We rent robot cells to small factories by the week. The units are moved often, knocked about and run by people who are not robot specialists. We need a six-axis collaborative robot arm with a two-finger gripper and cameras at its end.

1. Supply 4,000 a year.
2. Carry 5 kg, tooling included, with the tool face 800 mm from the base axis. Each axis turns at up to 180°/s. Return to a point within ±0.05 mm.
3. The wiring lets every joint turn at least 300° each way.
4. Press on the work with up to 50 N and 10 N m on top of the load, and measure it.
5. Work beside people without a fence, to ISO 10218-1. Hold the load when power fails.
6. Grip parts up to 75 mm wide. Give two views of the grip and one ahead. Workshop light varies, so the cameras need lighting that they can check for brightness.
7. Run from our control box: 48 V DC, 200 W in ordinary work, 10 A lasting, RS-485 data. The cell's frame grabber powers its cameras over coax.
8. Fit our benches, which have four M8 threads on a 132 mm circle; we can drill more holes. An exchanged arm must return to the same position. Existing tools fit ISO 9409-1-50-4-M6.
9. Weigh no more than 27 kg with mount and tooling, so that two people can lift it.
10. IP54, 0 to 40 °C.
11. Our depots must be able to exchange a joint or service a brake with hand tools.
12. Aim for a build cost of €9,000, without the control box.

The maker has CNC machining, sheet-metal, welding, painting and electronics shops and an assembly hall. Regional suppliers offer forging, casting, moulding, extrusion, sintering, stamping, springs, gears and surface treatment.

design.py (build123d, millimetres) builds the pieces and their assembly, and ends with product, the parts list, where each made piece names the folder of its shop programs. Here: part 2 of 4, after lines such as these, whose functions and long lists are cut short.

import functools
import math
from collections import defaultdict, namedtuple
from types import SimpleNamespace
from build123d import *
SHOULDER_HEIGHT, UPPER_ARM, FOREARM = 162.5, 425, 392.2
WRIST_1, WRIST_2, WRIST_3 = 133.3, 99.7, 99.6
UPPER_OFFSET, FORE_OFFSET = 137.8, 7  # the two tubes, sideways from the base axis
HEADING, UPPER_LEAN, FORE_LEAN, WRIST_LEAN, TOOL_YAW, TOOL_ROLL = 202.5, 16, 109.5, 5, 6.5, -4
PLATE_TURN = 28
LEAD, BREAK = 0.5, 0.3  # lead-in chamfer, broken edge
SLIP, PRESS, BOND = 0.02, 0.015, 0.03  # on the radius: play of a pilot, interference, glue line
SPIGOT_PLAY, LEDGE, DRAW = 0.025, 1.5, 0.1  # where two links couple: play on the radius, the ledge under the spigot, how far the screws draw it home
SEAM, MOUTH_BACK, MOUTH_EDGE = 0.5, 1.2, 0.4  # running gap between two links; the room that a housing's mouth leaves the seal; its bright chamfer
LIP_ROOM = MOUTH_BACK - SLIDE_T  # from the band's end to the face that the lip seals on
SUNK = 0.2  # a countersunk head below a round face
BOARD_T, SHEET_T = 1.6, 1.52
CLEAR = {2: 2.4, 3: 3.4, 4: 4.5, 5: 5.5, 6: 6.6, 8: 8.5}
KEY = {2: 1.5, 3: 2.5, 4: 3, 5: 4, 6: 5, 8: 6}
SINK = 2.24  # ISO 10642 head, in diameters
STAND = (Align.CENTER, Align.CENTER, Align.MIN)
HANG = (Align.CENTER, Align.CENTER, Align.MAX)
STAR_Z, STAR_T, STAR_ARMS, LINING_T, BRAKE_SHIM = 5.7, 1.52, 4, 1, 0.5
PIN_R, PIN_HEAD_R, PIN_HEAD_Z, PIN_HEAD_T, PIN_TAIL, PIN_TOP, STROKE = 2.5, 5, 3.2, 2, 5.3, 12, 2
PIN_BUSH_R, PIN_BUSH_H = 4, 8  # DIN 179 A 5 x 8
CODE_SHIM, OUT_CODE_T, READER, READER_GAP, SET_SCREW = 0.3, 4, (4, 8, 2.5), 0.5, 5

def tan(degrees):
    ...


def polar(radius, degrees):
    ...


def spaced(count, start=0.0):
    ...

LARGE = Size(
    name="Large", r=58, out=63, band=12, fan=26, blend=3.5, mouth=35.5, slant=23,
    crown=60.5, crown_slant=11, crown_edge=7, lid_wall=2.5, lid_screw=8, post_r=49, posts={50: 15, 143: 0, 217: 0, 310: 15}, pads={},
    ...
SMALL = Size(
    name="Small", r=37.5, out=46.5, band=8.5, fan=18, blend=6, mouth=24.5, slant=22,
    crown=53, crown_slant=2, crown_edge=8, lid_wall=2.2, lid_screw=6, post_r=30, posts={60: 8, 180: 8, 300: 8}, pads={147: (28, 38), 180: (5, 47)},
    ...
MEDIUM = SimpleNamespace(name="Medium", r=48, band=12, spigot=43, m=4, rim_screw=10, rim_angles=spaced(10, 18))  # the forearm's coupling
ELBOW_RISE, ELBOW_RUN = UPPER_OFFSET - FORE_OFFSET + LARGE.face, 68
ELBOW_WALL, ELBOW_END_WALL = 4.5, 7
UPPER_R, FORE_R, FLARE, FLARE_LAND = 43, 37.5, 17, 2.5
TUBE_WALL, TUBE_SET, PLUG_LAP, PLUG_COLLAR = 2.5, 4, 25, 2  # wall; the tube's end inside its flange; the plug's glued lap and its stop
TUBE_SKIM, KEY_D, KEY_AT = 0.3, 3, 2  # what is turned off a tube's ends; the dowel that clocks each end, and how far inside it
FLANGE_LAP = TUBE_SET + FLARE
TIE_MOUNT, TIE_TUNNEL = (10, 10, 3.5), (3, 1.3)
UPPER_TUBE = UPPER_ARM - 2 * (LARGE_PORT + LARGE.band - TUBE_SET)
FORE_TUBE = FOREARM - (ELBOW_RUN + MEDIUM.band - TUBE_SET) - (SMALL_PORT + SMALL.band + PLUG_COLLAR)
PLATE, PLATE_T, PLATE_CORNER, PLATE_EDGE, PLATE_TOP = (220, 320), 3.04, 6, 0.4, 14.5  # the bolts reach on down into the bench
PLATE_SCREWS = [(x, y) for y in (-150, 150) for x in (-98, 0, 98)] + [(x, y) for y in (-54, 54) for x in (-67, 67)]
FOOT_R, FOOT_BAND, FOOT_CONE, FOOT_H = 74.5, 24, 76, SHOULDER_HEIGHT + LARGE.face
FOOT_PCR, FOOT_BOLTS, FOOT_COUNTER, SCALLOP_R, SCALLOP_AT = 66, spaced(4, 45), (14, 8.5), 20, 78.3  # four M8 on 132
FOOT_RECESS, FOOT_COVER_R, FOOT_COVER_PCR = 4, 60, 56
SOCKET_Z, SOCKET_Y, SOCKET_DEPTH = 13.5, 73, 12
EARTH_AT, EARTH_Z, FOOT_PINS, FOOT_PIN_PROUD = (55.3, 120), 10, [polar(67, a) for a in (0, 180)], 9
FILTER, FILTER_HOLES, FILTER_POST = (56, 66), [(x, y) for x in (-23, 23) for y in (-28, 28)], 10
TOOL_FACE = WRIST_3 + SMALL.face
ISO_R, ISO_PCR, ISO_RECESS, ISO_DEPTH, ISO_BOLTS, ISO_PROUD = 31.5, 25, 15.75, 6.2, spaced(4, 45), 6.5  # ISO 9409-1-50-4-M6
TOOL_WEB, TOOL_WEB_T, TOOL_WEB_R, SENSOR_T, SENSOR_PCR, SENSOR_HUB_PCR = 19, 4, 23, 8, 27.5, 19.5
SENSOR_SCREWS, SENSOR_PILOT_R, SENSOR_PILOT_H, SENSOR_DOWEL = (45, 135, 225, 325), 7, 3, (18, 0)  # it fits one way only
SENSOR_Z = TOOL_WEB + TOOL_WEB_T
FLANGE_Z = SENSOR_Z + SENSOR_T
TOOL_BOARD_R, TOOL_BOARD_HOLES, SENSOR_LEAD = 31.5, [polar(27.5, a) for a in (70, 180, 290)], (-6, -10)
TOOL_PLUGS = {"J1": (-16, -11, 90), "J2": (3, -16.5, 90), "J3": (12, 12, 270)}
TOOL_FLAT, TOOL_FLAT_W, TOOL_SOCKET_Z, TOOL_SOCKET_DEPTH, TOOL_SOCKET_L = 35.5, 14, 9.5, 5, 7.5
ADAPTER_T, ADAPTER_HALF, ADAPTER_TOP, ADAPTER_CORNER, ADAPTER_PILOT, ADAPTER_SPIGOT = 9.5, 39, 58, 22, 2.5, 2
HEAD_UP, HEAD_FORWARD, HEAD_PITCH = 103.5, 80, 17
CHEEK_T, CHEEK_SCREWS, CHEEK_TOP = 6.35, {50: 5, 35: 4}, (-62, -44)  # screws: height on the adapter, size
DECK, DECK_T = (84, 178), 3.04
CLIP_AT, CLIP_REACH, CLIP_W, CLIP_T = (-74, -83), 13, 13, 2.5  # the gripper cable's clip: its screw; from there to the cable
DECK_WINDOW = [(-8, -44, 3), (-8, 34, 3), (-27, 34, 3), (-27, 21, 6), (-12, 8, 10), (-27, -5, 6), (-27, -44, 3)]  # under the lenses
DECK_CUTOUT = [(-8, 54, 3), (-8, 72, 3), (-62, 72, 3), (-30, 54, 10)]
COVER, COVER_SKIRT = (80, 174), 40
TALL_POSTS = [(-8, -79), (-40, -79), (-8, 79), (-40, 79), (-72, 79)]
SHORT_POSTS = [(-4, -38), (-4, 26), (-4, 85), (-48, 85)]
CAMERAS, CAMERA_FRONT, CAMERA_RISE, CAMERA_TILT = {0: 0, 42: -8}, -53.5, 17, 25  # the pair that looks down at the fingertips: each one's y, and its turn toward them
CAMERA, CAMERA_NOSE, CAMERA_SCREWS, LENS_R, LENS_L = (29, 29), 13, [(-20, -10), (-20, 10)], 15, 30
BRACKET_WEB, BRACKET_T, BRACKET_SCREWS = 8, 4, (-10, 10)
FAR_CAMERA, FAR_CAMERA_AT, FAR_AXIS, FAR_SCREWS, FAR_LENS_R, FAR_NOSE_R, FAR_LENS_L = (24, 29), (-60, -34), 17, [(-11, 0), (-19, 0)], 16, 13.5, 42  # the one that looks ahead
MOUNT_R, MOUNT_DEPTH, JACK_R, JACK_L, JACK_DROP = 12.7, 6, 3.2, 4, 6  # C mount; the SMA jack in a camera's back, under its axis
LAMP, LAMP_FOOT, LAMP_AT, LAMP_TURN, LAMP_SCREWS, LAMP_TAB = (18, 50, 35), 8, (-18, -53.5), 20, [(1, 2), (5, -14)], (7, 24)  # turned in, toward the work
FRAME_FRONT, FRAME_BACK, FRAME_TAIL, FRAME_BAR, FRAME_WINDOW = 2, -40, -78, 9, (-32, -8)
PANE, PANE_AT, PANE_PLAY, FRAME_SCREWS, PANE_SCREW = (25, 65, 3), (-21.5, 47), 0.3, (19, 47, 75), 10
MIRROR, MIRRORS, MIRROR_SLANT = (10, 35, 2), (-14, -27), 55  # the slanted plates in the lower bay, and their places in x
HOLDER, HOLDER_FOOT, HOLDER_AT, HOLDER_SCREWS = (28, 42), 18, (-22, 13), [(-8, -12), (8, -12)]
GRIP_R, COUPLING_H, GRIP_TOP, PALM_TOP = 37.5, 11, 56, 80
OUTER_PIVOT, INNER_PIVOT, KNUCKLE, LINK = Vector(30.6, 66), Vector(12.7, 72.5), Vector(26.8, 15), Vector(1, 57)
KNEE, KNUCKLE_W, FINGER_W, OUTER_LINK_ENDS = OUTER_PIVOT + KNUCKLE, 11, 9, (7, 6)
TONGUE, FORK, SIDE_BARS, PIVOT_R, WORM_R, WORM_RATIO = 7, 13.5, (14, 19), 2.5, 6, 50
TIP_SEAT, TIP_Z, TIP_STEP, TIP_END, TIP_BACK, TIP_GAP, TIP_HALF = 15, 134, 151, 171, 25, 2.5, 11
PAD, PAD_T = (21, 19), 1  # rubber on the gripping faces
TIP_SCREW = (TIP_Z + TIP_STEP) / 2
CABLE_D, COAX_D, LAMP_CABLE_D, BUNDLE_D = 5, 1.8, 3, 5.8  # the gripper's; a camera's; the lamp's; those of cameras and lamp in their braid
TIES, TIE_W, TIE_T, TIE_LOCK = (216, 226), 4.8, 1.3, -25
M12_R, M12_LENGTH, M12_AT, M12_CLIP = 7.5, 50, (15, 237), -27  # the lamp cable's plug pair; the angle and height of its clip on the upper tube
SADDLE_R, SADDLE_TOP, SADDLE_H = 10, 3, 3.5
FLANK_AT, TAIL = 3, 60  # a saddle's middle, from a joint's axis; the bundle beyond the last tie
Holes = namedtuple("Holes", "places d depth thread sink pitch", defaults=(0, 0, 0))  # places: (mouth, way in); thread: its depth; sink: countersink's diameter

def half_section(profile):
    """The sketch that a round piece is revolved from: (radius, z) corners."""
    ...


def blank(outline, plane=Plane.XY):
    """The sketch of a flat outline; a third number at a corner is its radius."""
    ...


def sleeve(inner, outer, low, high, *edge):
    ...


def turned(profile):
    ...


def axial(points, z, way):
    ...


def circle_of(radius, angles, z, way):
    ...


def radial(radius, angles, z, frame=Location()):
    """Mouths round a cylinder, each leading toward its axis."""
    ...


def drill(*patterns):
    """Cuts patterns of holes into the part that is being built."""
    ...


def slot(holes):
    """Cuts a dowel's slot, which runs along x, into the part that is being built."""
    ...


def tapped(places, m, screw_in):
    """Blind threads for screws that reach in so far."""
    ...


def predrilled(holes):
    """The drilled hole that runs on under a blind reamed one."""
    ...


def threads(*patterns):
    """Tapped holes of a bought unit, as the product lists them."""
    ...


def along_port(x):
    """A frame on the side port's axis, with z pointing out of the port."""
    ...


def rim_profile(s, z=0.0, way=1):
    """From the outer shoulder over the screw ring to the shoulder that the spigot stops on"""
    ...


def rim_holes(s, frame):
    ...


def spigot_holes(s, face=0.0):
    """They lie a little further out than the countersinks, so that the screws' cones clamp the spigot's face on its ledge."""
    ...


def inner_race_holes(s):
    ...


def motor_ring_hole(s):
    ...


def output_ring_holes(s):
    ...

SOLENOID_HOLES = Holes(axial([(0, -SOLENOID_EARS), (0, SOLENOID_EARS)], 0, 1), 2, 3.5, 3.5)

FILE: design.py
# ================================================================ links
def elbow_body(hollow=False, less=0.0):
    """The bend from the elbow joint's diameter down to the forearm's, or the room inside it."""
    corner = Vector(ELBOW_RUN, 0, ELBOW_RISE)
    with BuildPart() as bend:
        for angle in (0, 18, 36, 54, 72, 90):
            c, s = polar(1, angle)
            wall = ELBOW_WALL if 0 < angle < 90 else ELBOW_END_WALL
            inner, outer = (corner - Vector((ELBOW_RUN + k * LARGE.r) * c, 0, (ELBOW_RISE + k * MEDIUM.r) * s) for k in (-1, 1))
            with BuildSketch(Plane((inner + outer) / 2, x_dir=inner - outer, z_dir=(inner - outer).cross(Vector(0, 1, 0)))):
                Circle((inner - outer).length / 2 - wall * hollow - less)
        loft()
    return bend.part


ELBOW_ENDS = ((LARGE, Pos(0, 0, ELBOW_RISE)), (MEDIUM, along_port(ELBOW_RUN)))


def elbow_holes():
    return [rim_holes(s, end) for s, end in ELBOW_ENDS]


def make_elbow_counterpart():
    with BuildPart() as elbow:
        add(elbow_body())
        add(elbow_body(hollow=True), mode=Mode.SUBTRACT)
        for s, end in ELBOW_ENDS:
            with Locations(end):
                add(turned(rim_profile(s)))
        drill(*elbow_holes())
    return elbow.part


def tube_flange_profile(s, tube):
    bore, seat = tube - TUBE_SKIM + 2 * BOND, s.band - TUBE_SET
    inner = min(tube - TUBE_WALL, s.spigot - 12)
    return [(inner, 0, 1), (s.spigot - SPIGOT_PLAY, 0, BREAK), (s.spigot - SPIGOT_PLAY, s.band + LIP_ROOM), (s.r, s.band + LIP_ROOM, BREAK), (s.r, s.band + FLARE_LAND),
            (tube + 1, s.band + FLARE), (bore, s.band + FLARE, BREAK), (bore, seat), (inner, seat, BREAK)]


def flange_key_hole(s, tube):
    return Holes(radial(s.spigot, (0,), s.band - TUBE_SET + KEY_AT), KEY_D, s.spigot - tube + 1)


def make_tube_flange(s, tube):
    with BuildPart() as flange:
        revolve(half_section(tube_flange_profile(s, tube)), Axis.Z)
        drill(spigot_holes(s), flange_key_hole(s, tube))
    return flange.part


def tube_end(r, z, way):
    """The turned seat that goes into a flange, from the end at z inward."""
    return [(r - TUBE_WALL, z), (r - TUBE_SKIM, z, LEAD), (r - TUBE_SKIM, z + way * FLANGE_LAP), (r, z + way * (FLANGE_LAP + TUBE_SKIM))]


def upper_tube_profile():
    return [*tube_end(UPPER_R, 0, 1), *tube_end(UPPER_R, UPPER_TUBE, -1)[::-1]]


def forearm_tube_profile():  # bored at the wrist's end, for the plug
    bore, floor = FORE_R - TUBE_WALL, FORE_TUBE - PLUG_LAP
    return [*tube_end(FORE_R, 0, 1), (FORE_R, FORE_TUBE), (bore + TUBE_SKIM, FORE_TUBE, LEAD), (bore + TUBE_SKIM, floor), (bore, floor - TUBE_SKIM)]


def make_tube(profile, length):
    """Its two notches lie in one line and take the dowels that keep the axes at its ends parallel."""
    with BuildPart() as tube:
        revolve(half_section(profile), Axis.Z)
        with BuildSketch(Plane.YZ):
            with Locations((0, 0), (0, length)):
                SlotCenterToCenter(2 * (KEY_AT + BREAK), KEY_D + SLIP, rotation=90)
        extrude(amount=LARGE.r, mode=Mode.SUBTRACT)
    return tube.part


def make_cable_tie(r):
    """Round a tube and the bundle that lies on its +y side."""
    lift_off = math.degrees(math.acos((r - BUNDLE_D / 2) / (r + BUNDLE_D / 2)))
    bundle, normals = Vector(0, r + BUNDLE_D / 2), (90 - lift_off, 90 + lift_off)
    with BuildPart() as tie:
        with BuildSketch():
            for grow, mode in ((TIE_T, Mode.ADD), (0, Mode.SUBTRACT)):
                over = [bundle + Vector(polar(BUNDLE_D / 2 + grow, angle)) for angle in normals]
                Circle(r + grow, mode=mode)
                Polygon((0, 0), polar(r + grow, normals[0]), *over, polar(r + grow, normals[1]), align=None, mode=mode)
                with Locations(bundle):
                    Circle(BUNDLE_D / 2 + grow, mode=mode)
        extrude(amount=TIE_W / 2, both=True)
        with Locations(Rot(0, 0, TIE_LOCK) * Pos(r + 3.2, 0)):
            Box(5, 7, TIE_W + 3)
    return tie.part


def make_tie_mount():
    with BuildPart() as mount:
        Box(*TIE_MOUNT[:2], 1, align=STAND)
        Box(4, 6, TIE_MOUNT[2], align=STAND)
        with Locations((0, 0, 1)):
            Box(TIE_MOUNT[0], *TIE_TUNNEL, align=STAND, mode=Mode.SUBTRACT)
    return mount.part


def make_saddle(hollow):
    """A low cone that a cable slides over, with a tunnel for the tie. A hollow one sits along a tube."""
    with BuildPart() as saddle:
        low = -2 if hollow else 0
        revolve(half_section([(0, low), (SADDLE_R, low), (SADDLE_R, 0.5), (SADDLE_TOP, SADDLE_H), (0, SADDLE_H)]), Axis.Z)
        if hollow:
            with Locations(Pos(0, 0, -UPPER_R) * Rot(90, 0, 0)):
                Cylinder(UPPER_R, 3 * SADDLE_R, mode=Mode.SUBTRACT)
        with Locations((0, 0, 1)):
            Box(2 * SADDLE_R, *TIE_TUNNEL, align=STAND, mode=Mode.SUBTRACT)
    return saddle.part


def on_tube(r, angle, z):
    """A frame on a tube's wall: z points out of it and y runs along it."""
    return Plane((*polar(r, angle), z), x_dir=polar(1, angle + 90), z_dir=polar(1, angle)).location


def on_flank(s, turn):
    """A frame on the flat of a housing's rear flank: z points out of it, and y is turned from the lid toward the side port."""
    return Pos(FLANK_AT, -s.r, 0) * Rot(90, 0, -turn)


def on_bend(angle):
    """A frame on the outside of the elbow's bend: z points out of it and y runs along it."""
    (c, s), run, rise = polar(1, angle), ELBOW_RUN + LARGE.r, ELBOW_RISE + MEDIUM.r
    return Plane((ELBOW_RUN - run * c, 0, ELBOW_RISE - rise * s), x_dir=(0, 1, 0), z_dir=(-rise * c, 0, -run * s)).location


M12_PLACE = on_tube(UPPER_R + M12_R + 1.5, *M12_AT) * Rot(0, -90, 0) * Pos(0, 0, -M12_CLIP)


def make_m12(is_male):
    """A moulded M12 x 1 cable connector with its fluted nut; z runs from the mating face to the cable."""
    r, nose = M12_R, -8 if is_male else 9
    with BuildPart() as connector:
        revolve(half_section([(0, nose), (6, nose), (6, 0), (r, 0, LEAD), (r, 11, LEAD), (r - 1, 11), (r - 1, 13), (r, 13, LEAD), (r, 35, 1),
                              (5.5, 35), (LAMP_CABLE_D / 2 + 1.5, M12_LENGTH), (0, M12_LENGTH)]), Axis.Z)
        with Locations((0, 0, 5.5)):
            with PolarLocations(r, 18):
                Box(0.8, 0.8, 8, mode=Mode.SUBTRACT)
    return connector.part


def make_plug_clip():
    seat = M12_PLACE * Pos(0, 0, M12_CLIP)
    with BuildPart() as clip:
        with Locations(seat):
            Cylinder(M12_R + 3.5, 8)
            Cylinder(M12_R, 8, mode=Mode.SUBTRACT)
        Cylinder(UPPER_R, UPPER_ARM, align=STAND, mode=Mode.SUBTRACT)
    return clip.part


def forearm_plug_profile():
    s, lap, stop = SMALL, FORE_R - TUBE_WALL + TUBE_SKIM - 2 * BOND, SMALL.band + PLUG_COLLAR
    return [(s.spigot - 9, 0, 1), (s.spigot - SPIGOT_PLAY, 0, BREAK), (s.spigot - SPIGOT_PLAY, s.band + LIP_ROOM), (FORE_R, s.band + LIP_ROOM, BREAK), (FORE_R, stop), (lap, stop),
            (lap, stop + PLUG_LAP, 1), (lap - 3, stop + PLUG_LAP, BREAK), (lap - 3, s.band - 1), (s.spigot - 9, s.band - 1, 1)]


PLUG_KEY_HOLE = Holes(radial(FORE_R, (0,), SMALL.band + PLUG_COLLAR + KEY_AT), KEY_D, 6)


def make_forearm_plug():
    with BuildPart() as plug:
        revolve(half_section(forearm_plug_profile()), Axis.Z)
        drill(spigot_holes(SMALL), PLUG_KEY_HOLE)
    return plug.part


# ================================================================ foot
PLATE_PIN_HOLES = Holes(axial(FOOT_PINS, PLATE_T, -1), 8, PLATE_T)


def make_mounting_plate():
    with BuildPart() as plate:
        with BuildSketch():
            RectangleRounded(*PLATE, PLATE_CORNER)
        extrude(amount=PLATE_T)
        chamfer(plate.edges().group_by(Axis.Z)[-1], PLATE_EDGE)
        drill(Holes(axial(PLATE_SCREWS, 0, 1), CLEAR[6], PLATE_T), Holes(circle_of(FOOT_PCR, FOOT_BOLTS, 0, 1), 9, PLATE_T), PLATE_PIN_HOLES)
    return plate.part


def foot_profile():
    bore = LARGE.spigot - LEDGE
    return [(FOOT_COVER_R + 0.3, 0, BREAK), (FOOT_R, 0, LEAD), (FOOT_R, FOOT_BAND), (LARGE.r, FOOT_CONE), (LARGE.r, FOOT_H), *rim_profile(LARGE, FOOT_H),
            (bore, FOOT_H), (bore, FOOT_RECESS), (FOOT_COVER_R + 0.3, FOOT_RECESS)]


FOOT_BOLT_HOLES = Holes(circle_of(FOOT_PCR, FOOT_BOLTS, 0, 1), CLEAR[8], FOOT_BAND - FOOT_COUNTER[1])
FOOT_COUNTERBORES = Holes(circle_of(FOOT_PCR, FOOT_BOLTS, FOOT_BAND, -1), *FOOT_COUNTER)
FOOT_PIN_HOLE, FOOT_PIN_SLOT = (Holes(axial([p], 0, 1), 8.03, FOOT_PIN_PROUD + 1) for p in FOOT_PINS)
EARTH_POCKET = Holes(axial([polar(*EARTH_AT)], FOOT_RECESS, 1), 9.5, EARTH_Z - FOOT_RECESS)  # left bare, for the earth lead's ring
EARTH_HOLE = tapped(axial([polar(*EARTH_AT)], EARTH_Z, 1), 4, 8)
FOOT_COVER_HOLES = tapped(circle_of(FOOT_COVER_PCR, spaced(3, 30), FOOT_RECESS, 1), 3, 6.5)
SOCKET_HOLE = Holes(radial(SOCKET_Y, (90,), SOCKET_Z), 16, 23, 15, pitch=1.5)


def make_foot():
    with BuildPart() as foot:
        revolve(half_section(foot_profile()), Axis.Z)
        with Locations((0, 0, FOOT_BAND)):
            with PolarLocations(SCALLOP_AT, 4, FOOT_BOLTS[0]):
                Cylinder(SCALLOP_R, FOOT_H, align=STAND, mode=Mode.SUBTRACT)
        split(bisect_by=Plane((0, SOCKET_Y, 0), z_dir=(0, 1, 0)), keep=Keep.BOTTOM)
        drill(FOOT_COUNTERBORES, FOOT_BOLT_HOLES, predrilled(FOOT_PIN_HOLE), FOOT_PIN_HOLE, FOOT_COVER_HOLES, EARTH_POCKET, EARTH_HOLE,
              SOCKET_HOLE, rim_holes(LARGE, Pos(0, 0, FOOT_H)))
        slot(FOOT_PIN_SLOT)
    return foot.part


def make_foot_cover():
    with BuildPart() as cover:
        Cylinder(FOOT_COVER_R, SHEET_T, align=STAND)
        with Locations(*FILTER_HOLES, *[at[:2] for at, _ in FOOT_COVER_HOLES.places]):
            Hole(CLEAR[3] / 2)
    return cover.part


def make_filter_board():
    with BuildPart() as board:
        with BuildSketch():
            Rectangle(*FILTER)
            with Locations(*FILTER_HOLES):
                Circle(1.6, mode=Mode.SUBTRACT)
        extrude(amount=BOARD_T)
    return board.part


def make_panel_socket(thread, depth, nose, length, pins):
    """A round connector that screws into a wall from outside."""
    with BuildPart() as socket:
        with BuildSketch():
            RegularPolygon(thread / 2 + 1, 6, major_radius=False)
        extrude(amount=2)
        Cylinder(thread / 2, depth, align=HANG)
        Cylinder(nose / 2, length, align=STAND)
        with Locations((0, 0, 3)):
            Cylinder(nose / 2 - 1.2, length, align=STAND, mode=Mode.SUBTRACT)
            with PolarLocations(0.22 * nose, pins):
                Cylinder(nose / 25, length - 4, align=STAND)
    return socket.part


# ================================================================ tool end
def tool_body_profile():
    s, end, bore = SMALL, TOOL_FACE - ISO_PROUD, ISO_R + SEAM
    return [*rim_profile(s, 0, -1)[::-1], (s.r, 0), (s.r, end, 2), (bore, end, LEAD), (bore, SENSOR_Z),
            (TOOL_WEB_R, SENSOR_Z), (TOOL_WEB_R, TOOL_WEB), (s.spigot - LEDGE, TOOL_WEB), (s.spigot - LEDGE, 0)]


TOOL_WEB_HOLES = Holes(circle_of(SENSOR_PCR, SENSOR_SCREWS, TOOL_WEB, 1), CLEAR[3], TOOL_WEB_T, sink=SINK * 3 + 2 * SUNK)
TOOL_BOARD_TAPS = Holes(axial(TOOL_BOARD_HOLES, TOOL_WEB, 1), 3, TOOL_WEB_T, TOOL_WEB_T)
TOOL_SOCKET_HOLE = Holes(radial(TOOL_FLAT, (0,), TOOL_SOCKET_Z), 8, 4, 4, pitch=0.5)
TOOL_RIM_HOLES = rim_holes(SMALL, Rot(180, 0, 0))


def make_tool_body():
    with BuildPart() as body:
        revolve(half_section(tool_body_profile()), Axis.Z)
        with Locations((TOOL_FLAT, 0, TOOL_SOCKET_Z)):
            Box(10, 2 * SMALL.r, TOOL_FLAT_W, align=(Align.MIN, Align.CENTER, Align.CENTER), mode=Mode.SUBTRACT)
        drill(TOOL_WEB_HOLES, TOOL_BOARD_TAPS, TOOL_SOCKET_HOLE, TOOL_RIM_HOLES)
    return body.part


def tool_flange_profile():
    seal, floor = ISO_R + SEAM - 1.25, TOOL_FACE - ISO_DEPTH
    pilot, low = SENSOR_PILOT_R - SLIP / 2, FLANGE_Z - SENSOR_PILOT_H
    return [(0, low), (pilot, low, LEAD), (pilot, FLANGE_Z), (seal, FLANGE_Z, BREAK), (seal, FLANGE_Z + 2), (ISO_R, FLANGE_Z + 2),
            (ISO_R, TOOL_FACE, LEAD), (ISO_RECESS, TOOL_FACE, LEAD), (ISO_RECESS, floor), (0, floor)]


ISO_HOLES = tapped(circle_of(ISO_PCR, ISO_BOLTS, TOOL_FACE, -1), 6, 6.5)
ISO_PIN_HOLE = Holes(circle_of(ISO_PCR, (0,), TOOL_FACE, -1), 6, ISO_DEPTH)
FLANGE_BACK_HOLES = tapped(circle_of(SENSOR_HUB_PCR, spaced(4, 70), FLANGE_Z, 1), 3, 4.5)
FLANGE_DOWEL_HOLE = Holes(axial([SENSOR_DOWEL], FLANGE_Z, 1), 4, 4.5)


def make_tool_flange():
    with BuildPart() as flange:
        revolve(half_section(tool_flange_profile()), Axis.Z)
        drill(ISO_HOLES, predrilled(ISO_PIN_HOLE), ISO_PIN_HOLE, FLANGE_BACK_HOLES, predrilled(FLANGE_DOWEL_HOLE), FLANGE_DOWEL_HOLE)
    return flange.part


SENSOR_HOLES = Holes(circle_of(SENSOR_PCR, SENSOR_SCREWS, 0, 1), 3, SENSOR_T - SEAM, SENSOR_T - SEAM)


def make_force_sensor():  # a hub on four gauged spokes in a ring
    with BuildPart() as sensor:
        revolve(half_section(sleeve(TOOL_WEB_R + 2, ISO_R + SEAM - 0.05, 0, SENSOR_T - SEAM, LEAD)), Axis.Z)
        with Locations((0, 0, SEAM)):
            Cylinder(TOOL_WEB_R - 0.5, SENSOR_T - SEAM, align=STAND)
        with Locations((0, 0, SENSOR_T / 2)):
            with PolarLocations(TOOL_WEB_R + 1, 4):
                Box(5, 4, 4)
        with Locations(*[at[:2] for at, _ in FLANGE_BACK_HOLES.places]):
            Hole(CLEAR[3] / 2)
        drill(SENSOR_HOLES, Holes(axial([(0, 0)], SENSOR_T, -1), 2 * SENSOR_PILOT_R, SENSOR_PILOT_H + 0.5))
        slot(Holes(axial([SENSOR_DOWEL], SENSOR_T, -1), 4.02, 6))
    return sensor.part


def make_tool_seal():
    with BuildPart() as ring:
        Torus(ISO_R + SEAM - 0.625, 0.75)
    return ring.part


def tool_board_holes():
    """(x, y, diameter): screws, the force sensor's lead and the bus socket's pegs. The board lies face down."""
    u, v, _ = TOOL_PLUGS["J1"]
    return [*[(x, y, 3.2) for x, y in TOOL_BOARD_HOLES], (SENSOR_LEAD[0], -SENSOR_LEAD[1], 9), *[(u + k * 2.5, v + 8.43, 1.7) for k in (-1, 1)]]


def make_tool_board():
    with BuildPart() as board:
        Cylinder(TOOL_BOARD_R, BOARD_T, align=STAND)
        for x, y, d in tool_board_holes():
            with Locations((x, y)):
                Hole(d / 2)
    return board.part


# ================================================================ camera head
HEAD = Pos(HEAD_UP, 0, HEAD_FORWARD) * Rot(0, -HEAD_PITCH, 0) * Plane((0, 0, 0), x_dir=(0, 0, 1), z_dir=(1, 0, 0)).location  # on the tool face


def adapter_outline():
    h, c = ADAPTER_HALF, ADAPTER_CORNER
    return [(ADAPTER_TOP, -h), (ADAPTER_TOP, h), (c - h, h), (-h, h - c), (-h, c - h), (c - h, -h)]


ADAPTER_HOLES = Holes(circle_of(ISO_PCR, ISO_BOLTS, ADAPTER_T + ADAPTER_SPIGOT, -1), CLEAR[6], ADAPTER_T + ADAPTER_SPIGOT)
ADAPTER_PIN_SLOT = Holes(circle_of(ISO_PCR, (0,), ADAPTER_T + ADAPTER_SPIGOT, -1), 6.04, ADAPTER_T + ADAPTER_SPIGOT)
ADAPTER_SIDE_HOLES = [tapped([((x, k * ADAPTER_HALF, ADAPTER_T / 2), (0, -k, 0)) for k in (-1, 1)], m, 2 * m + 6 - CHEEK_T) for x, m in CHEEK_SCREWS.items()]


def make_head_adapter():
    with BuildPart() as adapter:
        extrude(blank(adapter_outline()), ADAPTER_T)
        Cylinder(ISO_RECESS - SLIP, ADAPTER_PILOT, align=HANG)  # pilot for the ISO 9409-1 centring recess
        Cylinder(ISO_R - SLIP, ADAPTER_T + ADAPTER_SPIGOT, align=STAND)  # passes the ISO 9409-1 spigot on to the gripper's coupling
        drill(ADAPTER_HOLES, *ADAPTER_SIDE_HOLES)
        slot(ADAPTER_PIN_SLOT)
    return adapter.part


CHEEK_POINTS = [(HEAD.inverse() * Pos(x, 0, ADAPTER_T / 2)).position for x in CHEEK_SCREWS]
CHEEK_EYES = [Holes(axial([(p.X, p.Z)], CHEEK_T, -1), CLEAR[m], CHEEK_T) for p, m in zip(CHEEK_POINTS, CHEEK_SCREWS.values())]
CHEEK_TOP_HOLES = tapped([((x, -DECK_T, CHEEK_T / 2), (0, -1, 0)) for x in CHEEK_TOP], 3, 7)


def make_head_cheek():
    """Lies flat; its x and y are the head's x and z."""
    pivot, lock = CHEEK_POINTS
    with BuildPart() as cheek:
        extrude(blank([(CHEEK_TOP[1] + 7, -DECK_T), (CHEEK_TOP[0] - 7, -DECK_T), (pivot.X - 8, pivot.Z, 8), (lock.X - 2, lock.Z - 9, 2),
                       (lock.X + 5, lock.Z - 9, 2), (pivot.X + 13, pivot.Z + 8, 8)]), CHEEK_T, dir=(0, 0, 1))
        drill(*CHEEK_EYES, CHEEK_TOP_HOLES)
    return cheek.part


LAMP_PLACE = Pos(*LAMP_AT, -DECK_T) * Rot(0, 0, LAMP_TURN)
BRACKET_PLACES = [Pos(CAMERA_FRONT, y) * Rot(0, 0, turn) for y, turn in CAMERAS.items()]
ON_BRACKET = Pos(0, 0, CAMERA_RISE) * Rot(0, CAMERA_TILT, 0)


def in_plan(place, points):
    return [tuple((place * Pos(*p)).position)[:2] for p in points]


BRACKET_FEET = [(-BRACKET_WEB / 2, y) for y in BRACKET_SCREWS]
LAMP_POINTS, HOLDER_POINTS = in_plan(LAMP_PLACE, LAMP_SCREWS), in_plan(Pos(*HOLDER_AT), HOLDER_SCREWS)
CAMERA_POINTS = [*(p for place in BRACKET_PLACES for p in in_plan(place, BRACKET_FEET)), *in_plan(Pos(*FAR_CAMERA_AT), FAR_SCREWS)]
DECK_SINKS = Holes(axial([(x, k * (ADAPTER_HALF + CHEEK_T / 2)) for k in (-1, 1) for x in CHEEK_TOP], 0, -1), CLEAR[3], DECK_T, sink=SINK * 3 + 2 * SUNK)
CLIP_HOLE = Holes(axial([CLIP_AT], 0, -1), 3, DECK_T, DECK_T)
PANE_FRONT = PANE_AT[0] + PANE[0] / 2
FRAME_EDGE_HOLES = Holes([((FRAME_FRONT, y, DECK_T / 2), (-1, 0, 0)) for y in FRAME_SCREWS], 2, FRAME_FRONT - PANE_FRONT, FRAME_FRONT - PANE_FRONT)
HOLDER_TAPS = Holes(axial(HOLDER_POINTS, DECK_T, -1), 3, DECK_T, DECK_T)


def make_camera_deck():
    with BuildPart() as deck:
        with BuildSketch():
            RectangleRounded(*DECK, 2, align=(Align.MAX, Align.CENTER))
            with Locations(*TALL_POSTS, *SHORT_POSTS, *LAMP_POINTS, *CAMERA_POINTS):
                Circle(CLEAR[3] / 2, mode=Mode.SUBTRACT)
        extrude(amount=-DECK_T)
        for opening in (DECK_WINDOW, DECK_CUTOUT):
            extrude(blank(opening), DECK_T, dir=(0, 0, -1), mode=Mode.SUBTRACT)
        drill(DECK_SINKS, CLIP_HOLE)
    return deck.part


def camera_bracket_outline():
    """Its section, in x and z: a web that stands on the deck, and a sloping seat."""
    back, under = (ON_BRACKET * Pos(-CAMERA[0], 0, z) for z in (0, -BRACKET_T))
    (x0, _, z0), (x1, _, z1) = back.position, under.position
    return [(0, 0), (0, CAMERA_RISE), (x0, z0), (x1, z1), (-BRACKET_WEB, z1 + (x1 + BRACKET_WEB) * tan(CAMERA_TILT)), (-BRACKET_WEB, 0)]


BRACKET_HOLES = [tapped(axial(BRACKET_FEET, 0, 1), 3, 5),
                 Holes([(tuple((ON_BRACKET * Pos(*p)).position), tuple(-Plane(ON_BRACKET).z_dir)) for p in CAMERA_SCREWS], CLEAR[3], BRACKET_T)]


def make_camera_bracket():
    with BuildPart() as bracket:
        extrude(blank(camera_bracket_outline(), Plane.XZ), CAMERA[1] / 2, both=True)
        drill(*BRACKET_HOLES)
    return bracket.part


def make_cable_clip():
    with BuildPart() as clip:
        with BuildSketch(Plane.YZ):
            with Locations((4.5, 0)):
                Rectangle(CLIP_REACH + 4.5, CLIP_T, align=(Align.MAX, Align.MIN))
            with Locations((-CLIP_REACH, -CABLE_D / 2)):
                Circle(CABLE_D / 2 + CLIP_T)
                Circle(CABLE_D / 2, mode=Mode.SUBTRACT)
        extrude(amount=CLIP_W / 2, both=True)
        Hole(CLEAR[3] / 2)
    return clip.part


def make_lower_frame():
    """Three nylon set screws in its front edge clamp the pane in its opening."""
    right, left = SHORT_POSTS[0][1] - 7, DECK[1] / 2
    outline = [(FRAME_FRONT, left, 2), (FRAME_FRONT, right, 2), (FRAME_BACK, right, 2), (FRAME_BACK, left - FRAME_BAR, 4), (FRAME_TAIL, left - FRAME_BAR, 2), (FRAME_TAIL, left, 2)]
    with BuildPart() as frame:
        extrude(blank(outline), DECK_T, dir=(0, 0, 1))
        with BuildSketch():
            with Locations((PANE_AT[0] + PANE_PLAY / 2, PANE_AT[1])):
                Rectangle(PANE[0] + PANE_PLAY, PANE[1] + PANE_PLAY)
                with GridLocations(PANE[0] - 1, PANE[1] - 1, 2, 2):
                    Circle(1.5)  # reliefs for the pane's corners
            with Locations((PANE_AT[0], sum(FRAME_WINDOW) / 2)):
                RectangleRounded(PANE[0], FRAME_WINDOW[1] - FRAME_WINDOW[0], 3)
            with Locations(*SHORT_POSTS):
                Circle(CLEAR[3] / 2)
        extrude(amount=DECK_T, mode=Mode.SUBTRACT)
        drill(FRAME_EDGE_HOLES, HOLDER_TAPS)
    return frame.part


HOLDER_RAMP = Rot(MIRROR_SLANT, 0, 0)


def make_mirror_holder():
    t, heel = SHEET_T, SHEET_T * tan(MIRROR_SLANT / 2)
    tips = [tuple((HOLDER_RAMP * Pos(0, HOLDER[1], z)).position)[1:] for z in (0, t)]
    with BuildPart() as holder:
        extrude(blank([(-HOLDER_FOOT, 0), (0, 0, 2 * t), *tips, (-heel, t, t), (-HOLDER_FOOT, t)], Plane.YZ), HOLDER[0] / 2, both=True)
        drill(Holes(axial(HOLDER_SCREWS, t, -1), CLEAR[3], t))
    return holder.part


def make_glass(size):
    with BuildPart() as glass:
        Box(*size, align=STAND)
    return glass.part


def make_head_cover():
    half, t = COVER[1] / 2, SHEET_T
    section = [(-half, t - COVER_SKIRT), (t - half, t - COVER_SKIRT), (t - half, 0, t), (half - t, 0, t), (half - t, t - COVER_SKIRT), (half, t - COVER_SKIRT), (half, t, 2 * t), (-half, t, 2 * t)]
    with BuildPart() as cover:
        extrude(blank(section, Plane.YZ), COVER[0], dir=(-1, 0, 0))
        drill(Holes(axial(TALL_POSTS, t, -1), CLEAR[3], t))
    return cover.part


CAMERA_HOLES, FAR_CAMERA_HOLES = tapped(axial(CAMERA_SCREWS, 0, 1), 3, 6), tapped(axial(FAR_SCREWS, 0, 1), 3, 5)
LAMP_HOLES = tapped(axial(LAMP_SCREWS, 0, -1), 3, 5)


def make_camera(size, axis, holes):
    """Its origin lies under the front face, on the face that it stands on."""
    length, side = size
    with BuildPart() as camera:
        with BuildSketch(Plane.YZ):
            with Locations((0, axis)):
                RectangleRounded(side, side, 2)
            Rectangle(side - 8, axis, align=(Align.CENTER, Align.MIN))
        extrude(amount=-length)
        with Locations(Pos(0, 0, axis) * along_port(0)):
            Cylinder(MOUNT_R, MOUNT_DEPTH, align=HANG, mode=Mode.SUBTRACT)
            if axis == side / 2:  # one without a foot has a round nose
                add(turned(sleeve(side / 2 - 0.3, side, -CAMERA_NOSE, 0)), mode=Mode.SUBTRACT)
        with Locations(Pos(0, 0, axis - JACK_DROP) * along_port(-length)):
            Cylinder(JACK_R, JACK_L, align=HANG)
        drill(holes)
    return camera.part

def make_lens():
    r, end = LENS_R, LENS_L
    with BuildPart() as lens:
        revolve(half_section([(0, -4), (MOUNT_R, -4), (MOUNT_R, 0), (r - 1, 0), (r - 1, 5), (r, 5), (r, 12), (r - 1, 12), (r - 1, 15), (r, 15), (r, 22), (r - 0.6, 22),
                              (r - 0.6, 24), (r + 0.5, 24), (r + 0.5, end, LEAD), (r - 1.5, end), (r - 4, end - 4), (5, end - 2.8), (0, end - 2.5)]), Axis.Z)
        with Locations(*[Rot(0, 0, 135) * Pos(0, 0, z) * along_port(r - 1) for z in (8.5, 18.5)]):
            Cylinder(1.75, 4.5, align=STAND)  # thumbscrews that lock iris and focus
    return lens.part


def make_far_lens():
    r, nose, end = FAR_LENS_R, FAR_NOSE_R, FAR_LENS_L
    return turned([(0, -4), (MOUNT_R, -4), (MOUNT_R, 0), (r - 0.5, 0, LEAD), (r - 0.5, end - 11), (r, end - 11), (r, end - 4, LEAD), (nose, end - 4), (nose, end, LEAD),
                   (nose - 1.5, end), (nose - 5, end - 4), (4, end - 3), (0, end - 2.8)])


def make_lamp():
    with BuildPart() as lamp:
        with Locations((0, 0, -LAMP_FOOT)):
            Box(*LAMP, align=HANG)
        with Locations(*LAMP_SCREWS):
            Cylinder(3.5, LAMP_FOOT, align=HANG)
        add(make_lamp_window(), mode=Mode.SUBTRACT)
        drill(LAMP_HOLES)
    return lamp.part


def make_lamp_window():
    with BuildPart() as window:
        with Locations((LAMP[0] / 2, 0, -LAMP_FOOT - LAMP[2] / 2)):
            Box(2, LAMP[1] - 2, LAMP[2] - 2, align=(Align.MAX, Align.CENTER, Align.CENTER))
            with Locations((-1.5, 0)):
                Box(LAMP_TAB[0], LAMP[1], LAMP_TAB[1], align=(Align.MAX, Align.CENTER, Align.CENTER))  # its tabs lie in the housing's ends
    return window.part


# ================================================================ gripper
def bar(a, b, width):
    """Adds a round-ended bar from a to b to the sketch that is being built."""
    SlotCenterPoint(tuple((a + b) / 2)[:2], tuple(b)[:2], width)


def pivots(points, radius, half, mode):
    with Locations(*[Pos(0, p.X, p.Y) * Rot(0, 90, 0) for p in points]):
        Cylinder(radius, 2 * half, mode=mode)


GRIP_SCREWS = [(x, y) for x in (-19, 19) for y in (-26.5, 26.5)]
GRIP_SCREW_Z = COUPLING_H + 28
COUPLING_HOLES = Holes(axial(GRIP_SCREWS, COUPLING_H, -1), 4, 8, 8)
COUPLING_FLOOR, GLAND_H = 4.5, 3


def make_gripper_coupling():
    with BuildPart() as coupling:
        revolve(half_section([(0, ADAPTER_SPIGOT), (ISO_R, ADAPTER_SPIGOT), (ISO_R, 0.2, LEAD), (GRIP_R, 0.2, LEAD), (GRIP_R, COUPLING_H, LEAD), (0, COUPLING_H)]), Axis.Z)
        with Locations(Pos(0, GRIP_R - 1, COUPLING_H / 2) * Rot(-90, 0, 0)):
            Cone(4.6, 3.8, GLAND_H + 1, align=STAND)  # the cable's gland
        drill(Holes(circle_of(ISO_PCR, ISO_BOLTS, COUPLING_H, -1), 10.5, COUPLING_H - COUPLING_FLOOR), Holes(circle_of(ISO_PCR, ISO_BOLTS, 0, 1), CLEAR[6], COUPLING_FLOOR), COUPLING_HOLES)
        slot(Holes(circle_of(ISO_PCR, (0,), 0, 1), 6.04, 7))
    return coupling.part


def make_gripper_body():
    wide, pocket = OUTER_PIVOT.X + 6, GRIP_TOP - 16
    with BuildPart() as body:
        revolve(blank([(0, COUPLING_H), (GRIP_R, COUPLING_H), (GRIP_R, COUPLING_H + 20, 40), (GRIP_R - 1.5, GRIP_TOP, 3), (0, GRIP_TOP)], Plane.XZ), Axis.Z)
        extrude(blank([(-28, pocket), (28, pocket), (wide, GRIP_TOP + 2, 6), (wide, OUTER_PIVOT.Y + 5, 5), (16, PALM_TOP, 5), (-16, PALM_TOP, 5),
                       (-wide, OUTER_PIVOT.Y + 5, 5), (-wide, GRIP_TOP + 2, 6)], Plane.YZ), SIDE_BARS[0] - 0.1, both=True)
        extrude(blank([(-30, pocket), (30, pocket), (30, GRIP_TOP - 3), (50, GRIP_TOP - 3), (50, 90), (-50, 90), (-50, GRIP_TOP - 3), (-30, GRIP_TOP - 3)], Plane.YZ),
                TONGUE + 0.1, both=True, mode=Mode.SUBTRACT)
        pivots([Vector(k * INNER_PIVOT.X, INNER_PIVOT.Y) for k in (-1, 1)], PIVOT_R, SIDE_BARS[1], Mode.ADD)
        with Locations((0, 0, INNER_PIVOT.Y)):
            Box(2 * TONGUE + 0.2, 40, 8, mode=Mode.SUBTRACT)
        pivots([Vector(k * OUTER_PIVOT.X, OUTER_PIVOT.Y) for k in (-1, 1)], PIVOT_R, SIDE_BARS[0] + 0.6, Mode.ADD)
        with Locations((0, 0, pocket)):
            Cylinder(3.05, 12, align=HANG, mode=Mode.SUBTRACT)
        with Locations((0, 0, pocket - 8)):
            Cylinder(5.05, 4.1, mode=Mode.SUBTRACT)
        with Locations(*[(x, y, GRIP_TOP) for x in (-28, 28) for y in (-5.5, 5.5)]):
            Cylinder(2, 0.8, align=STAND)  # heads of the cover's screws
        with Locations(Pos(0, 0, COUPLING_H + 12) * along_port(GRIP_R - 2)):
            Cone(8, 4, 4, align=STAND)  # the status light's boss
        drill(Holes(axial(GRIP_SCREWS, GRIP_TOP, -1), 8.5, GRIP_TOP - GRIP_SCREW_Z), Holes(axial(GRIP_SCREWS, GRIP_SCREW_Z, -1), CLEAR[4], GRIP_SCREW_Z - COUPLING_H))
    return body.part


def make_gripper_worm():  # on the motor's shaft; its thread is drawn smooth
    low = GRIP_TOP - 26
    return turned([(0, low), (5, low), (5, low + 4), (3, low + 4), (3, GRIP_TOP - 2), (WORM_R, GRIP_TOP - 2), (WORM_R, PALM_TOP - 3, 1), (0, PALM_TOP - 3)])


def make_gripper_knuckle():
    wheel = OUTER_PIVOT.X - WORM_R - 0.3
    with BuildPart() as knuckle:
        with BuildSketch(Plane.YZ):
            with Locations(OUTER_PIVOT):
                Circle(wheel)  # the worm wheel's sector
                Polygon((0, 0), polar(2 * wheel, 168), polar(2 * wheel, 232), align=None, mode=Mode.INTERSECT)
            bar(OUTER_PIVOT, KNEE, KNUCKLE_W)
        extrude(amount=TONGUE, both=True)
        pivots([KNEE], PIVOT_R, FORK + 0.4, Mode.ADD)
        pivots([OUTER_PIVOT], PIVOT_R + 0.04, FORK, Mode.SUBTRACT)
    return knuckle.part


def make_gripper_outer_link():
    """Closed on its outer face, with a pocket at each end. A spring in the knee holds the lower pocket's floor on the knuckle, until a part stops the inner link and the finger wraps round it."""
    end = OUTER_PIVOT + LINK
    link_way, knuckle_way, finger_way = (math.degrees(math.atan2(v.Y, v.X)) for v in (end - KNEE, -KNUCKLE, INNER_PIVOT - OUTER_PIVOT))
    heel, toe, length = *OUTER_LINK_ENDS, (end - KNEE).length
    corners = in_plan(Pos(KNEE) * Rot(0, 0, link_way), [(-heel, -heel), (length + toe, -toe), (length + toe, toe), (-heel, heel)])
    with BuildPart() as link:
        extrude(blank([(*p, r) for p, r in zip(corners, (2, 4, 5.5, 6.5))], Plane.YZ), FORK, both=True)
        with BuildSketch(Plane.YZ):
            for at, width, first, last in ((KNEE, KNUCKLE_W, knuckle_way, knuckle_way + 23), (end, FINGER_W + 0.4, finger_way - 12, finger_way + 50)):
                bar(at, at + Vector(polar(20, first)), width)
                bar(at, at + Vector(polar(20, last)), width - 0.1)
                with Locations(at):
                    Circle(width / 2 + 0.2)
        extrude(amount=TONGUE + 0.1, both=True, mode=Mode.SUBTRACT)
        pivots([KNEE, end], PIVOT_R + 0.04, FORK, Mode.SUBTRACT)
    return link.part


def make_gripper_inner_link():
    with BuildPart() as link:
        with BuildSketch(Plane.YZ.offset(SIDE_BARS[0]), Plane.YZ.offset(-SIDE_BARS[1])):
            bar(INNER_PIVOT, INNER_PIVOT + LINK, 11)
        extrude(amount=SIDE_BARS[1] - SIDE_BARS[0])
        with BuildSketch(Plane.YZ):
            bar(INNER_PIVOT + LINK * 0.4, INNER_PIVOT + LINK * 0.68, 7)
        extrude(amount=SIDE_BARS[0], both=True)
        pivots([INNER_PIVOT, INNER_PIVOT + LINK], PIVOT_R + 0.04, SIDE_BARS[1], Mode.SUBTRACT)
    return link.part


FINGER_HOLE = Holes([((0, TIP_SEAT, TIP_SCREW), (0, -1, 0))], 4, 8, 8)


def make_gripper_finger():
    outer, inner = OUTER_PIVOT + LINK, INNER_PIVOT + LINK
    with BuildPart() as finger:
        with BuildSketch(Plane.YZ):
            bar(outer, inner, FINGER_W)
            with Locations((TIP_SEAT, inner.Y)):
                Rectangle(FINGER_HOLE.depth, TIP_STEP - inner.Y, align=(Align.MAX, Align.MIN))
        extrude(amount=TONGUE, both=True)
        pivots([outer], PIVOT_R, FORK + 0.4, Mode.ADD)
        pivots([inner], PIVOT_R, SIDE_BARS[1] + 0.4, Mode.ADD)
        drill(FINGER_HOLE)
    return finger.part


FINGERTIP = [(TIP_SEAT, TIP_Z), (TIP_BACK, TIP_Z), (TIP_BACK, TIP_STEP + 2), (7, TIP_END), (TIP_GAP, TIP_END), (TIP_GAP, TIP_STEP), (TIP_SEAT, TIP_STEP)]
FINGERTIP_HOLES = [Holes([((0, TIP_BACK, TIP_SCREW), (0, -1, 0))], d, depth) for d, depth in ((CLEAR[4], TIP_BACK - TIP_SEAT), (9, 4))]


def make_fingertip():
    with BuildPart() as tip:
        extrude(blank(FINGERTIP, Plane.YZ), TIP_HALF, both=True)
        drill(*FINGERTIP_HOLES)
    return tip.part


def finger_pad_outline():
    return [(u * PAD[0] / 2, v * PAD[1] / 2, 2) for u, v in ((-1, -1), (1, -1), (1, 1), (-1, 1))]


def make_finger_pad():
    with BuildPart() as pad:
        extrude(blank(finger_pad_outline()), PAD_T)
    return pad.part


# ================================================================ standard parts
def make_screw(standard, m, length):
    tip = [(0, -length), (m / 2, -length, 0.1 * m)]
    top = {"ISO4762": m, "ISO7380": 0.55 * m, "ISO10642": 0}[standard]
    head = {"ISO4762": [(m / 2, 0), ({2: 1.9, 3: 2.75, 4: 3.5, 5: 4.25, 6: 5, 8: 6.5}[m], 0)],
            "ISO7380": [(m / 2, 0), (0.95 * m, 0), (0.95 * m, 0.08 * m), (0.85 * m, 0.24 * m), (0.66 * m, 0.42 * m), (0.42 * m, top)],
            "ISO10642": [(m / 2, (1 - SINK) * m / 2), (SINK * m / 2, 0)]}[standard]
    if standard == "ISO4762":
        head.append((head[-1][0], top, 0.1 * m))
    with BuildPart() as screw:
        revolve(half_section([*tip, *head, (0, top)]), Axis.Z)
        with BuildSketch(Plane.XY.offset(top)):
            RegularPolygon((KEY[m] if standard == "ISO4762" else KEY[m] - 0.5) / 2, 6, major_radius=False)
        extrude(amount=-0.42 * m, mode=Mode.SUBTRACT)
    return screw.part


def standoff_holes(length, stud):
    ends = axial([(0, 0)], length, -1) + ([] if stud or length < 20 else axial([(0, 0)], 0, 1))
    depth = stud if stud else length if length < 20 else 9
    return Holes(ends, 3, depth, depth)


def make_standoff(length, stud):
    with BuildPart() as post:
        with BuildSketch():
            RegularPolygon(2.75, 6, major_radius=False, rotation=30)
        extrude(amount=length)
        if stud:
            Cylinder(1.5, stud, align=HANG)
        drill(standoff_holes(length, stud))
    return post.part


def make_set_screw(length):  # ISO 4026 M2
    with BuildPart() as screw:
        revolve(half_section([(0, -length), (1, -length, 0.5), (1, 0), (0, 0)]), Axis.Z)
        with BuildSketch():
            RegularPolygon(0.45, 6, major_radius=False)
        extrude(amount=-2, mode=Mode.SUBTRACT)
    return screw.part


def make_washer():
    return turned(sleeve(3.2, 6, 0, 1.6))


def make_dowel(d, length):
    return turned([(0, 0), (d / 2, 0, d / 10), (d / 2, length, d / 10), (0, length)])


# ================================================================ the pose
def frame(origin, x, z):
    return Plane(origin, x_dir=x, z_dir=z).location


def swung(vector, axis, degrees):
    return vector.rotate(Axis((0, 0, 0), axis), degrees)


def point(place, *xyz):
    return (place * Pos(*xyz)).position


def way(place, *xyz):
    return point(place, *xyz) - place.position


UP, FLIP = Vector(0, 0, 1), Rot(180, 0, 0)
SIDE = Vector(*polar(1, HEADING))
ALONG_UPPER, ALONG_FORE, ALONG_WRIST = (swung(UP, -SIDE, lean) for lean in (UPPER_LEAN, FORE_LEAN, WRIST_LEAN))
ALONG_TOOL = swung(swung(UP, -SIDE, WRIST_LEAN + 90), ALONG_WRIST, TOOL_YAW)
FOOT = Pos(0, 0, PLATE_TOP) * Rot(0, 0, PLATE_TURN)
BASE = frame(UP * (PLATE_TOP + SHOULDER_HEIGHT), SIDE, UP)
SHOULDER = frame(BASE.position + SIDE * UPPER_OFFSET, ALONG_UPPER, SIDE)
ELBOW = frame(SHOULDER.position + ALONG_UPPER * UPPER_ARM, -ALONG_UPPER, SIDE)
COUNTERPART = frame(ELBOW.position - SIDE * (UPPER_OFFSET - FORE_OFFSET), ALONG_FORE, SIDE)
WRIST1 = frame(COUNTERPART.position + ALONG_FORE * FOREARM, -ALONG_FORE, -SIDE)
WRIST2 = frame(WRIST1.position + SIDE * (WRIST_1 - FORE_OFFSET), -SIDE, -ALONG_WRIST)
WRIST3 = frame(WRIST2.position + ALONG_WRIST * WRIST_2, -ALONG_WRIST, -ALONG_TOOL)
TOOL = frame(WRIST3.position - ALONG_TOOL * SMALL.face, swung(ALONG_WRIST, ALONG_TOOL, TOOL_ROLL), ALONG_TOOL)
UPPER, FORE = SHOULDER * along_port(0), COUNTERPART * along_port(0) * Rot(0, 0, 180)
FACE = TOOL * Pos(0, 0, TOOL_FACE)
GRIPPER = FACE * Pos(0, 0, ADAPTER_T)
FINGERS = {"left": GRIPPER, "right": GRIPPER * Rot(0, 0, 180)}

# case: the link that carries the housing; output: the link on the output flange; ring: the screw ring that clocks this flange
ArmJoint = namedtuple("ArmJoint", "name size place housing case output ring")
LINKS = ["base", "shoulder block", "upper arm", "forearm", "wrist link 1", "wrist link 2", "tool"]
JOINTS = [ArmJoint("base", LARGE, BASE, "Large housing", "shoulder block", "base", FOOT),
          ArmJoint("shoulder", LARGE, SHOULDER, "Large housing", "upper arm", "shoulder block", BASE * along_port(0)),
          ArmJoint("elbow", LARGE, ELBOW, "Large housing", "upper arm", "forearm", COUNTERPART),
          ArmJoint("wrist 1", SMALL, WRIST1, "Small housing", "forearm", "wrist link 1", WRIST2 * along_port(0)),
          ArmJoint("wrist 2", SMALL, WRIST2, "Long housing", "wrist link 1", "wrist link 2", WRIST3 * along_port(0)),
          ArmJoint("wrist 3", SMALL, WRIST3, "Small housing", "wrist link 2", "tool", TOOL)]

# Where the head's bundle is tied to the links, from the tool down to the bench
Saddle = namedtuple("Saddle", "piece place on link cable", defaults=(BUNDLE_D,))
SADDLES = {"tool": Saddle("Tube saddle", TOOL * on_tube(SMALL.r, -80, 15), "Tool body-1", "tool"),
           "wrist 3 flank": Saddle("Flat saddle", WRIST3 * on_flank(SMALL, 35), "Small housing-2", "wrist link 2"),
           "wrist 2 barrel": Saddle("Tube saddle", WRIST2 * on_tube(SMALL.r, -100, -20), "Long housing-1", "wrist link 1"),
           "wrist 2 port": Saddle("Tube saddle", WRIST2 * along_port(0) * on_tube(SMALL.r, -90, 40), "Long housing-1", "wrist link 1"),
           "forearm end": Saddle("Tube saddle", FORE * on_tube(FORE_R, 90, 260), "Forearm tube-1", "forearm"),
           "forearm root": Saddle("Tube saddle", FORE * on_tube(FORE_R, 170, 130), "Forearm tube-1", "forearm"),
           "bend": Saddle("Flat saddle", COUNTERPART * on_bend(54), "Elbow counterpart-1", "forearm"),
           "bend end": Saddle("Flat saddle", COUNTERPART * on_bend(7), "Elbow counterpart-1", "forearm"),
           "elbow flank": Saddle("Flat saddle", ELBOW * on_flank(LARGE, 45), "Large housing-3", "upper arm"),
           "tube top": Saddle("Tube saddle", UPPER * on_tube(UPPER_R, 80, 300), "Upper tube-1", "upper arm"),
           "tube side": Saddle("Flat saddle", UPPER * on_tube(UPPER_R, 15, 270) * Rot(0, 0, 55), "Upper tube-1", "upper arm", LAMP_CABLE_D),
           "tube root": Saddle("Tube saddle", UPPER * on_tube(UPPER_R, 40, 125), "Upper tube-1", "upper arm"),
           "base flank": Saddle("Flat saddle", BASE * on_flank(LARGE, 135), "Large housing-1", "shoulder block"),
           "plate": Saddle("Flat saddle", FOOT * Pos(40, 120) * Rot(0, 0, 10), "Mounting plate-1", "base")}

# ================================================================ what the pieces are
GREY, BLUE, BRIGHT, BLACK = "#7d7a78 paint", "#a9c6e2 plastic", "aluminium", "#1b1b1d paint"
WROUGHT, SHEET, DIE_CAST = "aluminium 6061-T6", "aluminium 5052-H32", "aluminium A380"
pieces = {}


def made(name, material, finish, **more):
    pieces[name] = {"folder": name.lower().replace(" ", "_"), "material": material, "finish": finish, **more}


def bought(name, what, material, finish, grams, **more):
    pieces[name] = {"bought": what, "material": material, "finish": finish, "grams": grams, **more}


def male(d, pitch, start, end):
    return {"male": True, "d": d, "pitch": pitch, "from": [0, 0, start], "to": [0, 0, end]}


def grommet_name(g):
    return f"rubber grommet {g.hole} x {g.bore}, {g.panel} mm panel"


def list_joint_pieces(s, gear, motor, grams):
    n = s.name
    made(f"{n} housing", DIE_CAST, GREY)
    made(f"{n} lid", "PC-ABS", BLUE)
    made(f"{n} lid seal", "foam", "black rubber")  # closed-cell EPDM with an adhesive back
    made(f"{n} flat ring", "rubber NBR", "black rubber")
    made(f"{n} slide ring", "PTFE", "black plastic")
    for piece in ("output flange", "front flange", "rear plate"):
        made(f"{n} {piece}", WROUGHT, BRIGHT)
    made(f"{n} wire tube", "stainless steel 304", "ground steel")
    made(f"{n} motor shaft", "alloy steel 42CrMo4", "ground steel")
    made(f"{n} brake collar", "free-cutting steel 11SMnPb30", "blackened steel")
    made(f"{n} brake star", "steel C45", "blackened steel")
    made(f"{n} bearing clamp", "steel DC01", "blackened steel")
    made(f"{n} cable support", SHEET, BRIGHT)
    made(f"{n} drive board", "FR4", "green plastic")
    bought(f"{n} circular spline", gear, "ductile iron", "grey steel", grams["spline"])
    bought(f"{n} flexspline", gear, "alloy steel", "bright steel", grams["hat"])
    bought(f"{n} wave generator", gear, "bearing steel", "bright steel", grams["cam"])
    bought(f"{n} crossed roller inner ring", gear, "bearing steel", "ground steel", grams["inner"], threads=threads(inner_race_holes(s)))
    bought(f"{n} crossed roller outer ring", gear, "bearing steel", "ground steel", grams["outer"])
    bought(f"{n} stator", motor, "laminated silicon steel", "steel", grams["stator"])
    bought(f"{n} windings", motor, "copper, potted", "copper", grams["coils"])
    bought(f"{n} rotor", motor, "steel ring with neodymium magnets", "nickel", grams["rotor"])
    for ring, share in (("inner", 0.35), ("outer", 0.65)):
        bought(f"{n} bearing {ring} ring", f"thin section ball bearing {2 * s.shaft_r:g} x {2 * s.bearing_r} x {s.bearing_w}, shielded", "bearing steel", "ground steel", share * grams["bearing"])
    bought(f"{n} shaft seal", f"rotary shaft seal {2 * s.track_r:g} x {2 * s.seal_r:g} x {s.seal_w}, nbr", "rubber", "black rubber", grams["seal"])
    bought(f"{n} nose seal", f"rotary shaft seal {2 * s.nose_r:g} x {2 * s.nose_seal_r:g} x {s.nose_seal_w}, nbr", "rubber", "black rubber", grams["seal"] / 2)
    for use, newtons, height in (("preload", s.wave.newtons, s.wave.height), ("slip", s.slip_newtons, s.slip_height)):
        bought(f"{n} {use} spring", f"wave spring washer {s.wave.outer} x {s.wave.inner} x {s.wave.t}, {newtons} N at {height:g}", "spring steel", "bright steel", grams["wave"], flexible=True)
    bought(f"{n} friction washer", f"slip clutch friction disc {2 * s.shaft_r:g} x {2 * s.bearing_r} x {LINING_T}, bore with two flats, dry, friction 0.4", "steel with a bonded organic lining", "dark grey steel", grams["lining"])
    bought(f"{n} brake shim", f"shim ring {s.wave.inner} x {2 * s.bearing_r} x {BRAKE_SHIM}, chosen from 0.1 to 1", "spring steel", "bright steel", grams["shim"])
    bought(f"{n} encoder shim", f"shim ring DIN 988 {2 * s.shaft_r:g} x {2 * s.code_shim_r} x {CODE_SHIM}, chosen from 0.1 to 0.6", "spring steel", "bright steel", grams["shim"])
    for use, ring in (("spline", s.spline_seal), ("brim", s.brim_seal)):
        pieces[f"{n} {use} seal"] = {"bought": f"ORING {ring.bore}x{ring.cord}", "material": "rubber NBR", "finish": "black rubber"}
    bought(f"{n} circlip", f"shaft circlip DIN 471 {2 * s.shaft_r:g} x {s.circlip.t}", "spring steel", "blackened steel", grams["circlip"])
    bought(f"{n} lead grommet", grommet_name(s.grommet), "rubber", "black rubber", 0.4)
    bought(f"{n} wire grip", f"slit {grommet_name(s.grip)}", "rubber", "black rubber", round(s.grip.flange ** 2 / 230, 1))
    bought(f"{n} motor encoder ring", f"magnetic encoder ring {2 * s.code_r:g}, bore {2 * s.shaft_r:g}, absolute 16 bit", "stainless steel", "dark grey steel", grams["code"],
           threads=threads(motor_ring_hole(s)))
    bought(f"{n} output encoder ring", f"magnetic encoder ring {2 * s.out_code_r:g}, bore {2 * s.tube_r:g}, absolute 19 bit", "stainless steel", "dark grey steel", grams["out_code"],
           threads=threads(output_ring_holes(s)))


list_joint_pieces(LARGE, "strain wave reducer, hat unit 25 with sealed crossed roller bearing, 100 to 1, 108 N m average, 157 N m peak, 284 N m momentary",
                  "frameless torque motor 85 x 23, bore 51, 2.4 N m, wound for 48 V and 3100 rpm",
                  dict(spline=165, hat=80, cam=150, inner=380, outer=415, stator=290, coils=170, rotor=191, bearing=26, seal=4, code=15, out_code=18, wave=1.6, lining=3.5, shim=1.6, circlip=3.2))
list_joint_pieces(SMALL, "strain wave reducer, high-torque hat unit 14 with sealed crossed roller bearing, 100 to 1, 14 N m average, 36 N m peak, 70 N m momentary",
                  "frameless torque motor 50 x 14, bore 26, 0.42 N m, wound for 48 V and 3800 rpm",
                  dict(spline=40, hat=26, cam=30, inner=110, outer=170, stator=69, coils=43, rotor=49, bearing=8, seal=1.6, code=10, out_code=10, wave=0.4, lining=1.6, shim=0.6, circlip=0.8))
made("Long housing", DIE_CAST, GREY)
made("Elbow counterpart", "aluminium A356", GREY)
made("Medium flat ring", "rubber NBR", "black rubber")
for bright in ("Foot", "Upper tube", "Upper tube flange", "Forearm tube", "Forearm flange", "Forearm plug", "Tool body", "Tool flange"):
    made(bright, WROUGHT, BRIGHT)
made("Mounting plate", "mild steel S235", "#2b2826 paint")
made("Foot cover", SHEET, BRIGHT)
made("Brake pin", "alloy steel 42CrMo4", "ground steel")
made("Brake spring", "spring steel", "steel")
made("Filter board", "FR4", "green plastic")
made("Tool board", "FR4", "green plastic")
for dark in ("Head adapter", "Head cheek", "Camera deck", "Lower frame", "Camera bracket"):
    made(dark, WROUGHT, BLACK)
made("Mirror holder", SHEET, BLACK)
made("Head cover", SHEET, "#2b4a78 paint")
made("Fingertip", "aluminium 6063-T6", BRIGHT)
made("Finger pad", "rubber NBR", "black rubber")
SOLENOID = "push solenoid 12 V, 1.2 W, stroke 2, 4 N seated, 2.5 N at full stroke on a 48 V pulse, for boards"
LED_LAMP, HAND = "LED panel lamp, red, 24 V 3 W", "two-finger gripper, 85 mm stroke, 24 V 1 A, with motor and worm gearbox"
bought("Brake solenoid", SOLENOID, "steel, copper", "zinc steel", 9, threads=threads(SOLENOID_HOLES))
bought("Brake plunger", SOLENOID, "nickel-plated steel", "steel", 2)
bought("Encoder reader", "magnetic encoder read head, surface mount, 3.3 V, SSI", "glass-epoxy", "black plastic", 0.3)
bought("Pin bush", f"hardened guide bush DIN 179 A {2 * PIN_R:g} x {PIN_BUSH_H}", "hardened steel", "ground steel", 1.9)
bought("Base socket", "circular connector M17 hybrid: 2 power, earth and a screened data pair, panel, 250 V, 14 A", "nickel-plated brass", "nickel", 35, threads=[male(16, 1.5, 0, -SOCKET_DEPTH)])
bought("Tool socket", "circular connector M8 A, 8 pins, panel, 30 V, 1.5 A", "nickel-plated brass", "nickel", 5, threads=[male(8, 0.5, 0, -TOOL_SOCKET_DEPTH)])
# Tooling and rated load put 68 N and 10 N m on the sensor at full speed; the arm's 50 N and 10 N m of force control come on top.
bought("Force sensor", "six-axis force and torque sensor, 200 N, 25 N m, fivefold overload, 3.3 V, I2C", "aluminium", BRIGHT, 55, threads=threads(SENSOR_HOLES))
bought("Tool seal", "O-ring 61 x 1.5, NBR", "rubber NBR", "black rubber", 0.4)
bought("Camera", "machine vision camera 29 x 29 x 29, monochrome, C mount, FPD-Link III with power over coax, 12 V 1.5 W", "aluminium", "#8a7f68 paint", 45, threads=threads(CAMERA_HOLES))
bought("Far camera", "machine vision camera 29 x 29 x 24, colour, C mount, FPD-Link III with power over coax, 12 V 1.5 W", "aluminium", BLACK, 40, threads=threads(FAR_CAMERA_HOLES))
bought("Lens", "C-mount lens 12 mm", "aluminium, glass", "black plastic", 55)
bought("Far lens", "C-mount lens 25 mm", "aluminium, glass", "black plastic", 70)
bought("Lamp", LED_LAMP, "aluminium", BLACK, 35, threads=threads(LAMP_HOLES))
bought("Lamp window", LED_LAMP, "acrylic", "#ff3a1c plastic", 12)
bought("Mirror", "front-surface glass mirror {} x {} x {}".format(*MIRROR), "glass", "chrome", 1.8)
bought("Pane", "float glass {} x {} x {}, ground edges".format(*PANE), "glass", "clear", 12)
bought("Gripper coupling", "gripper coupling for ISO 9409-1-50-4-M6, with spring contacts", "aluminium", BLACK, 120, threads=threads(COUPLING_HOLES))
bought("Gripper body", HAND, "aluminium", BLACK, 600)
bought("Gripper worm", HAND, "steel", "steel", 25)
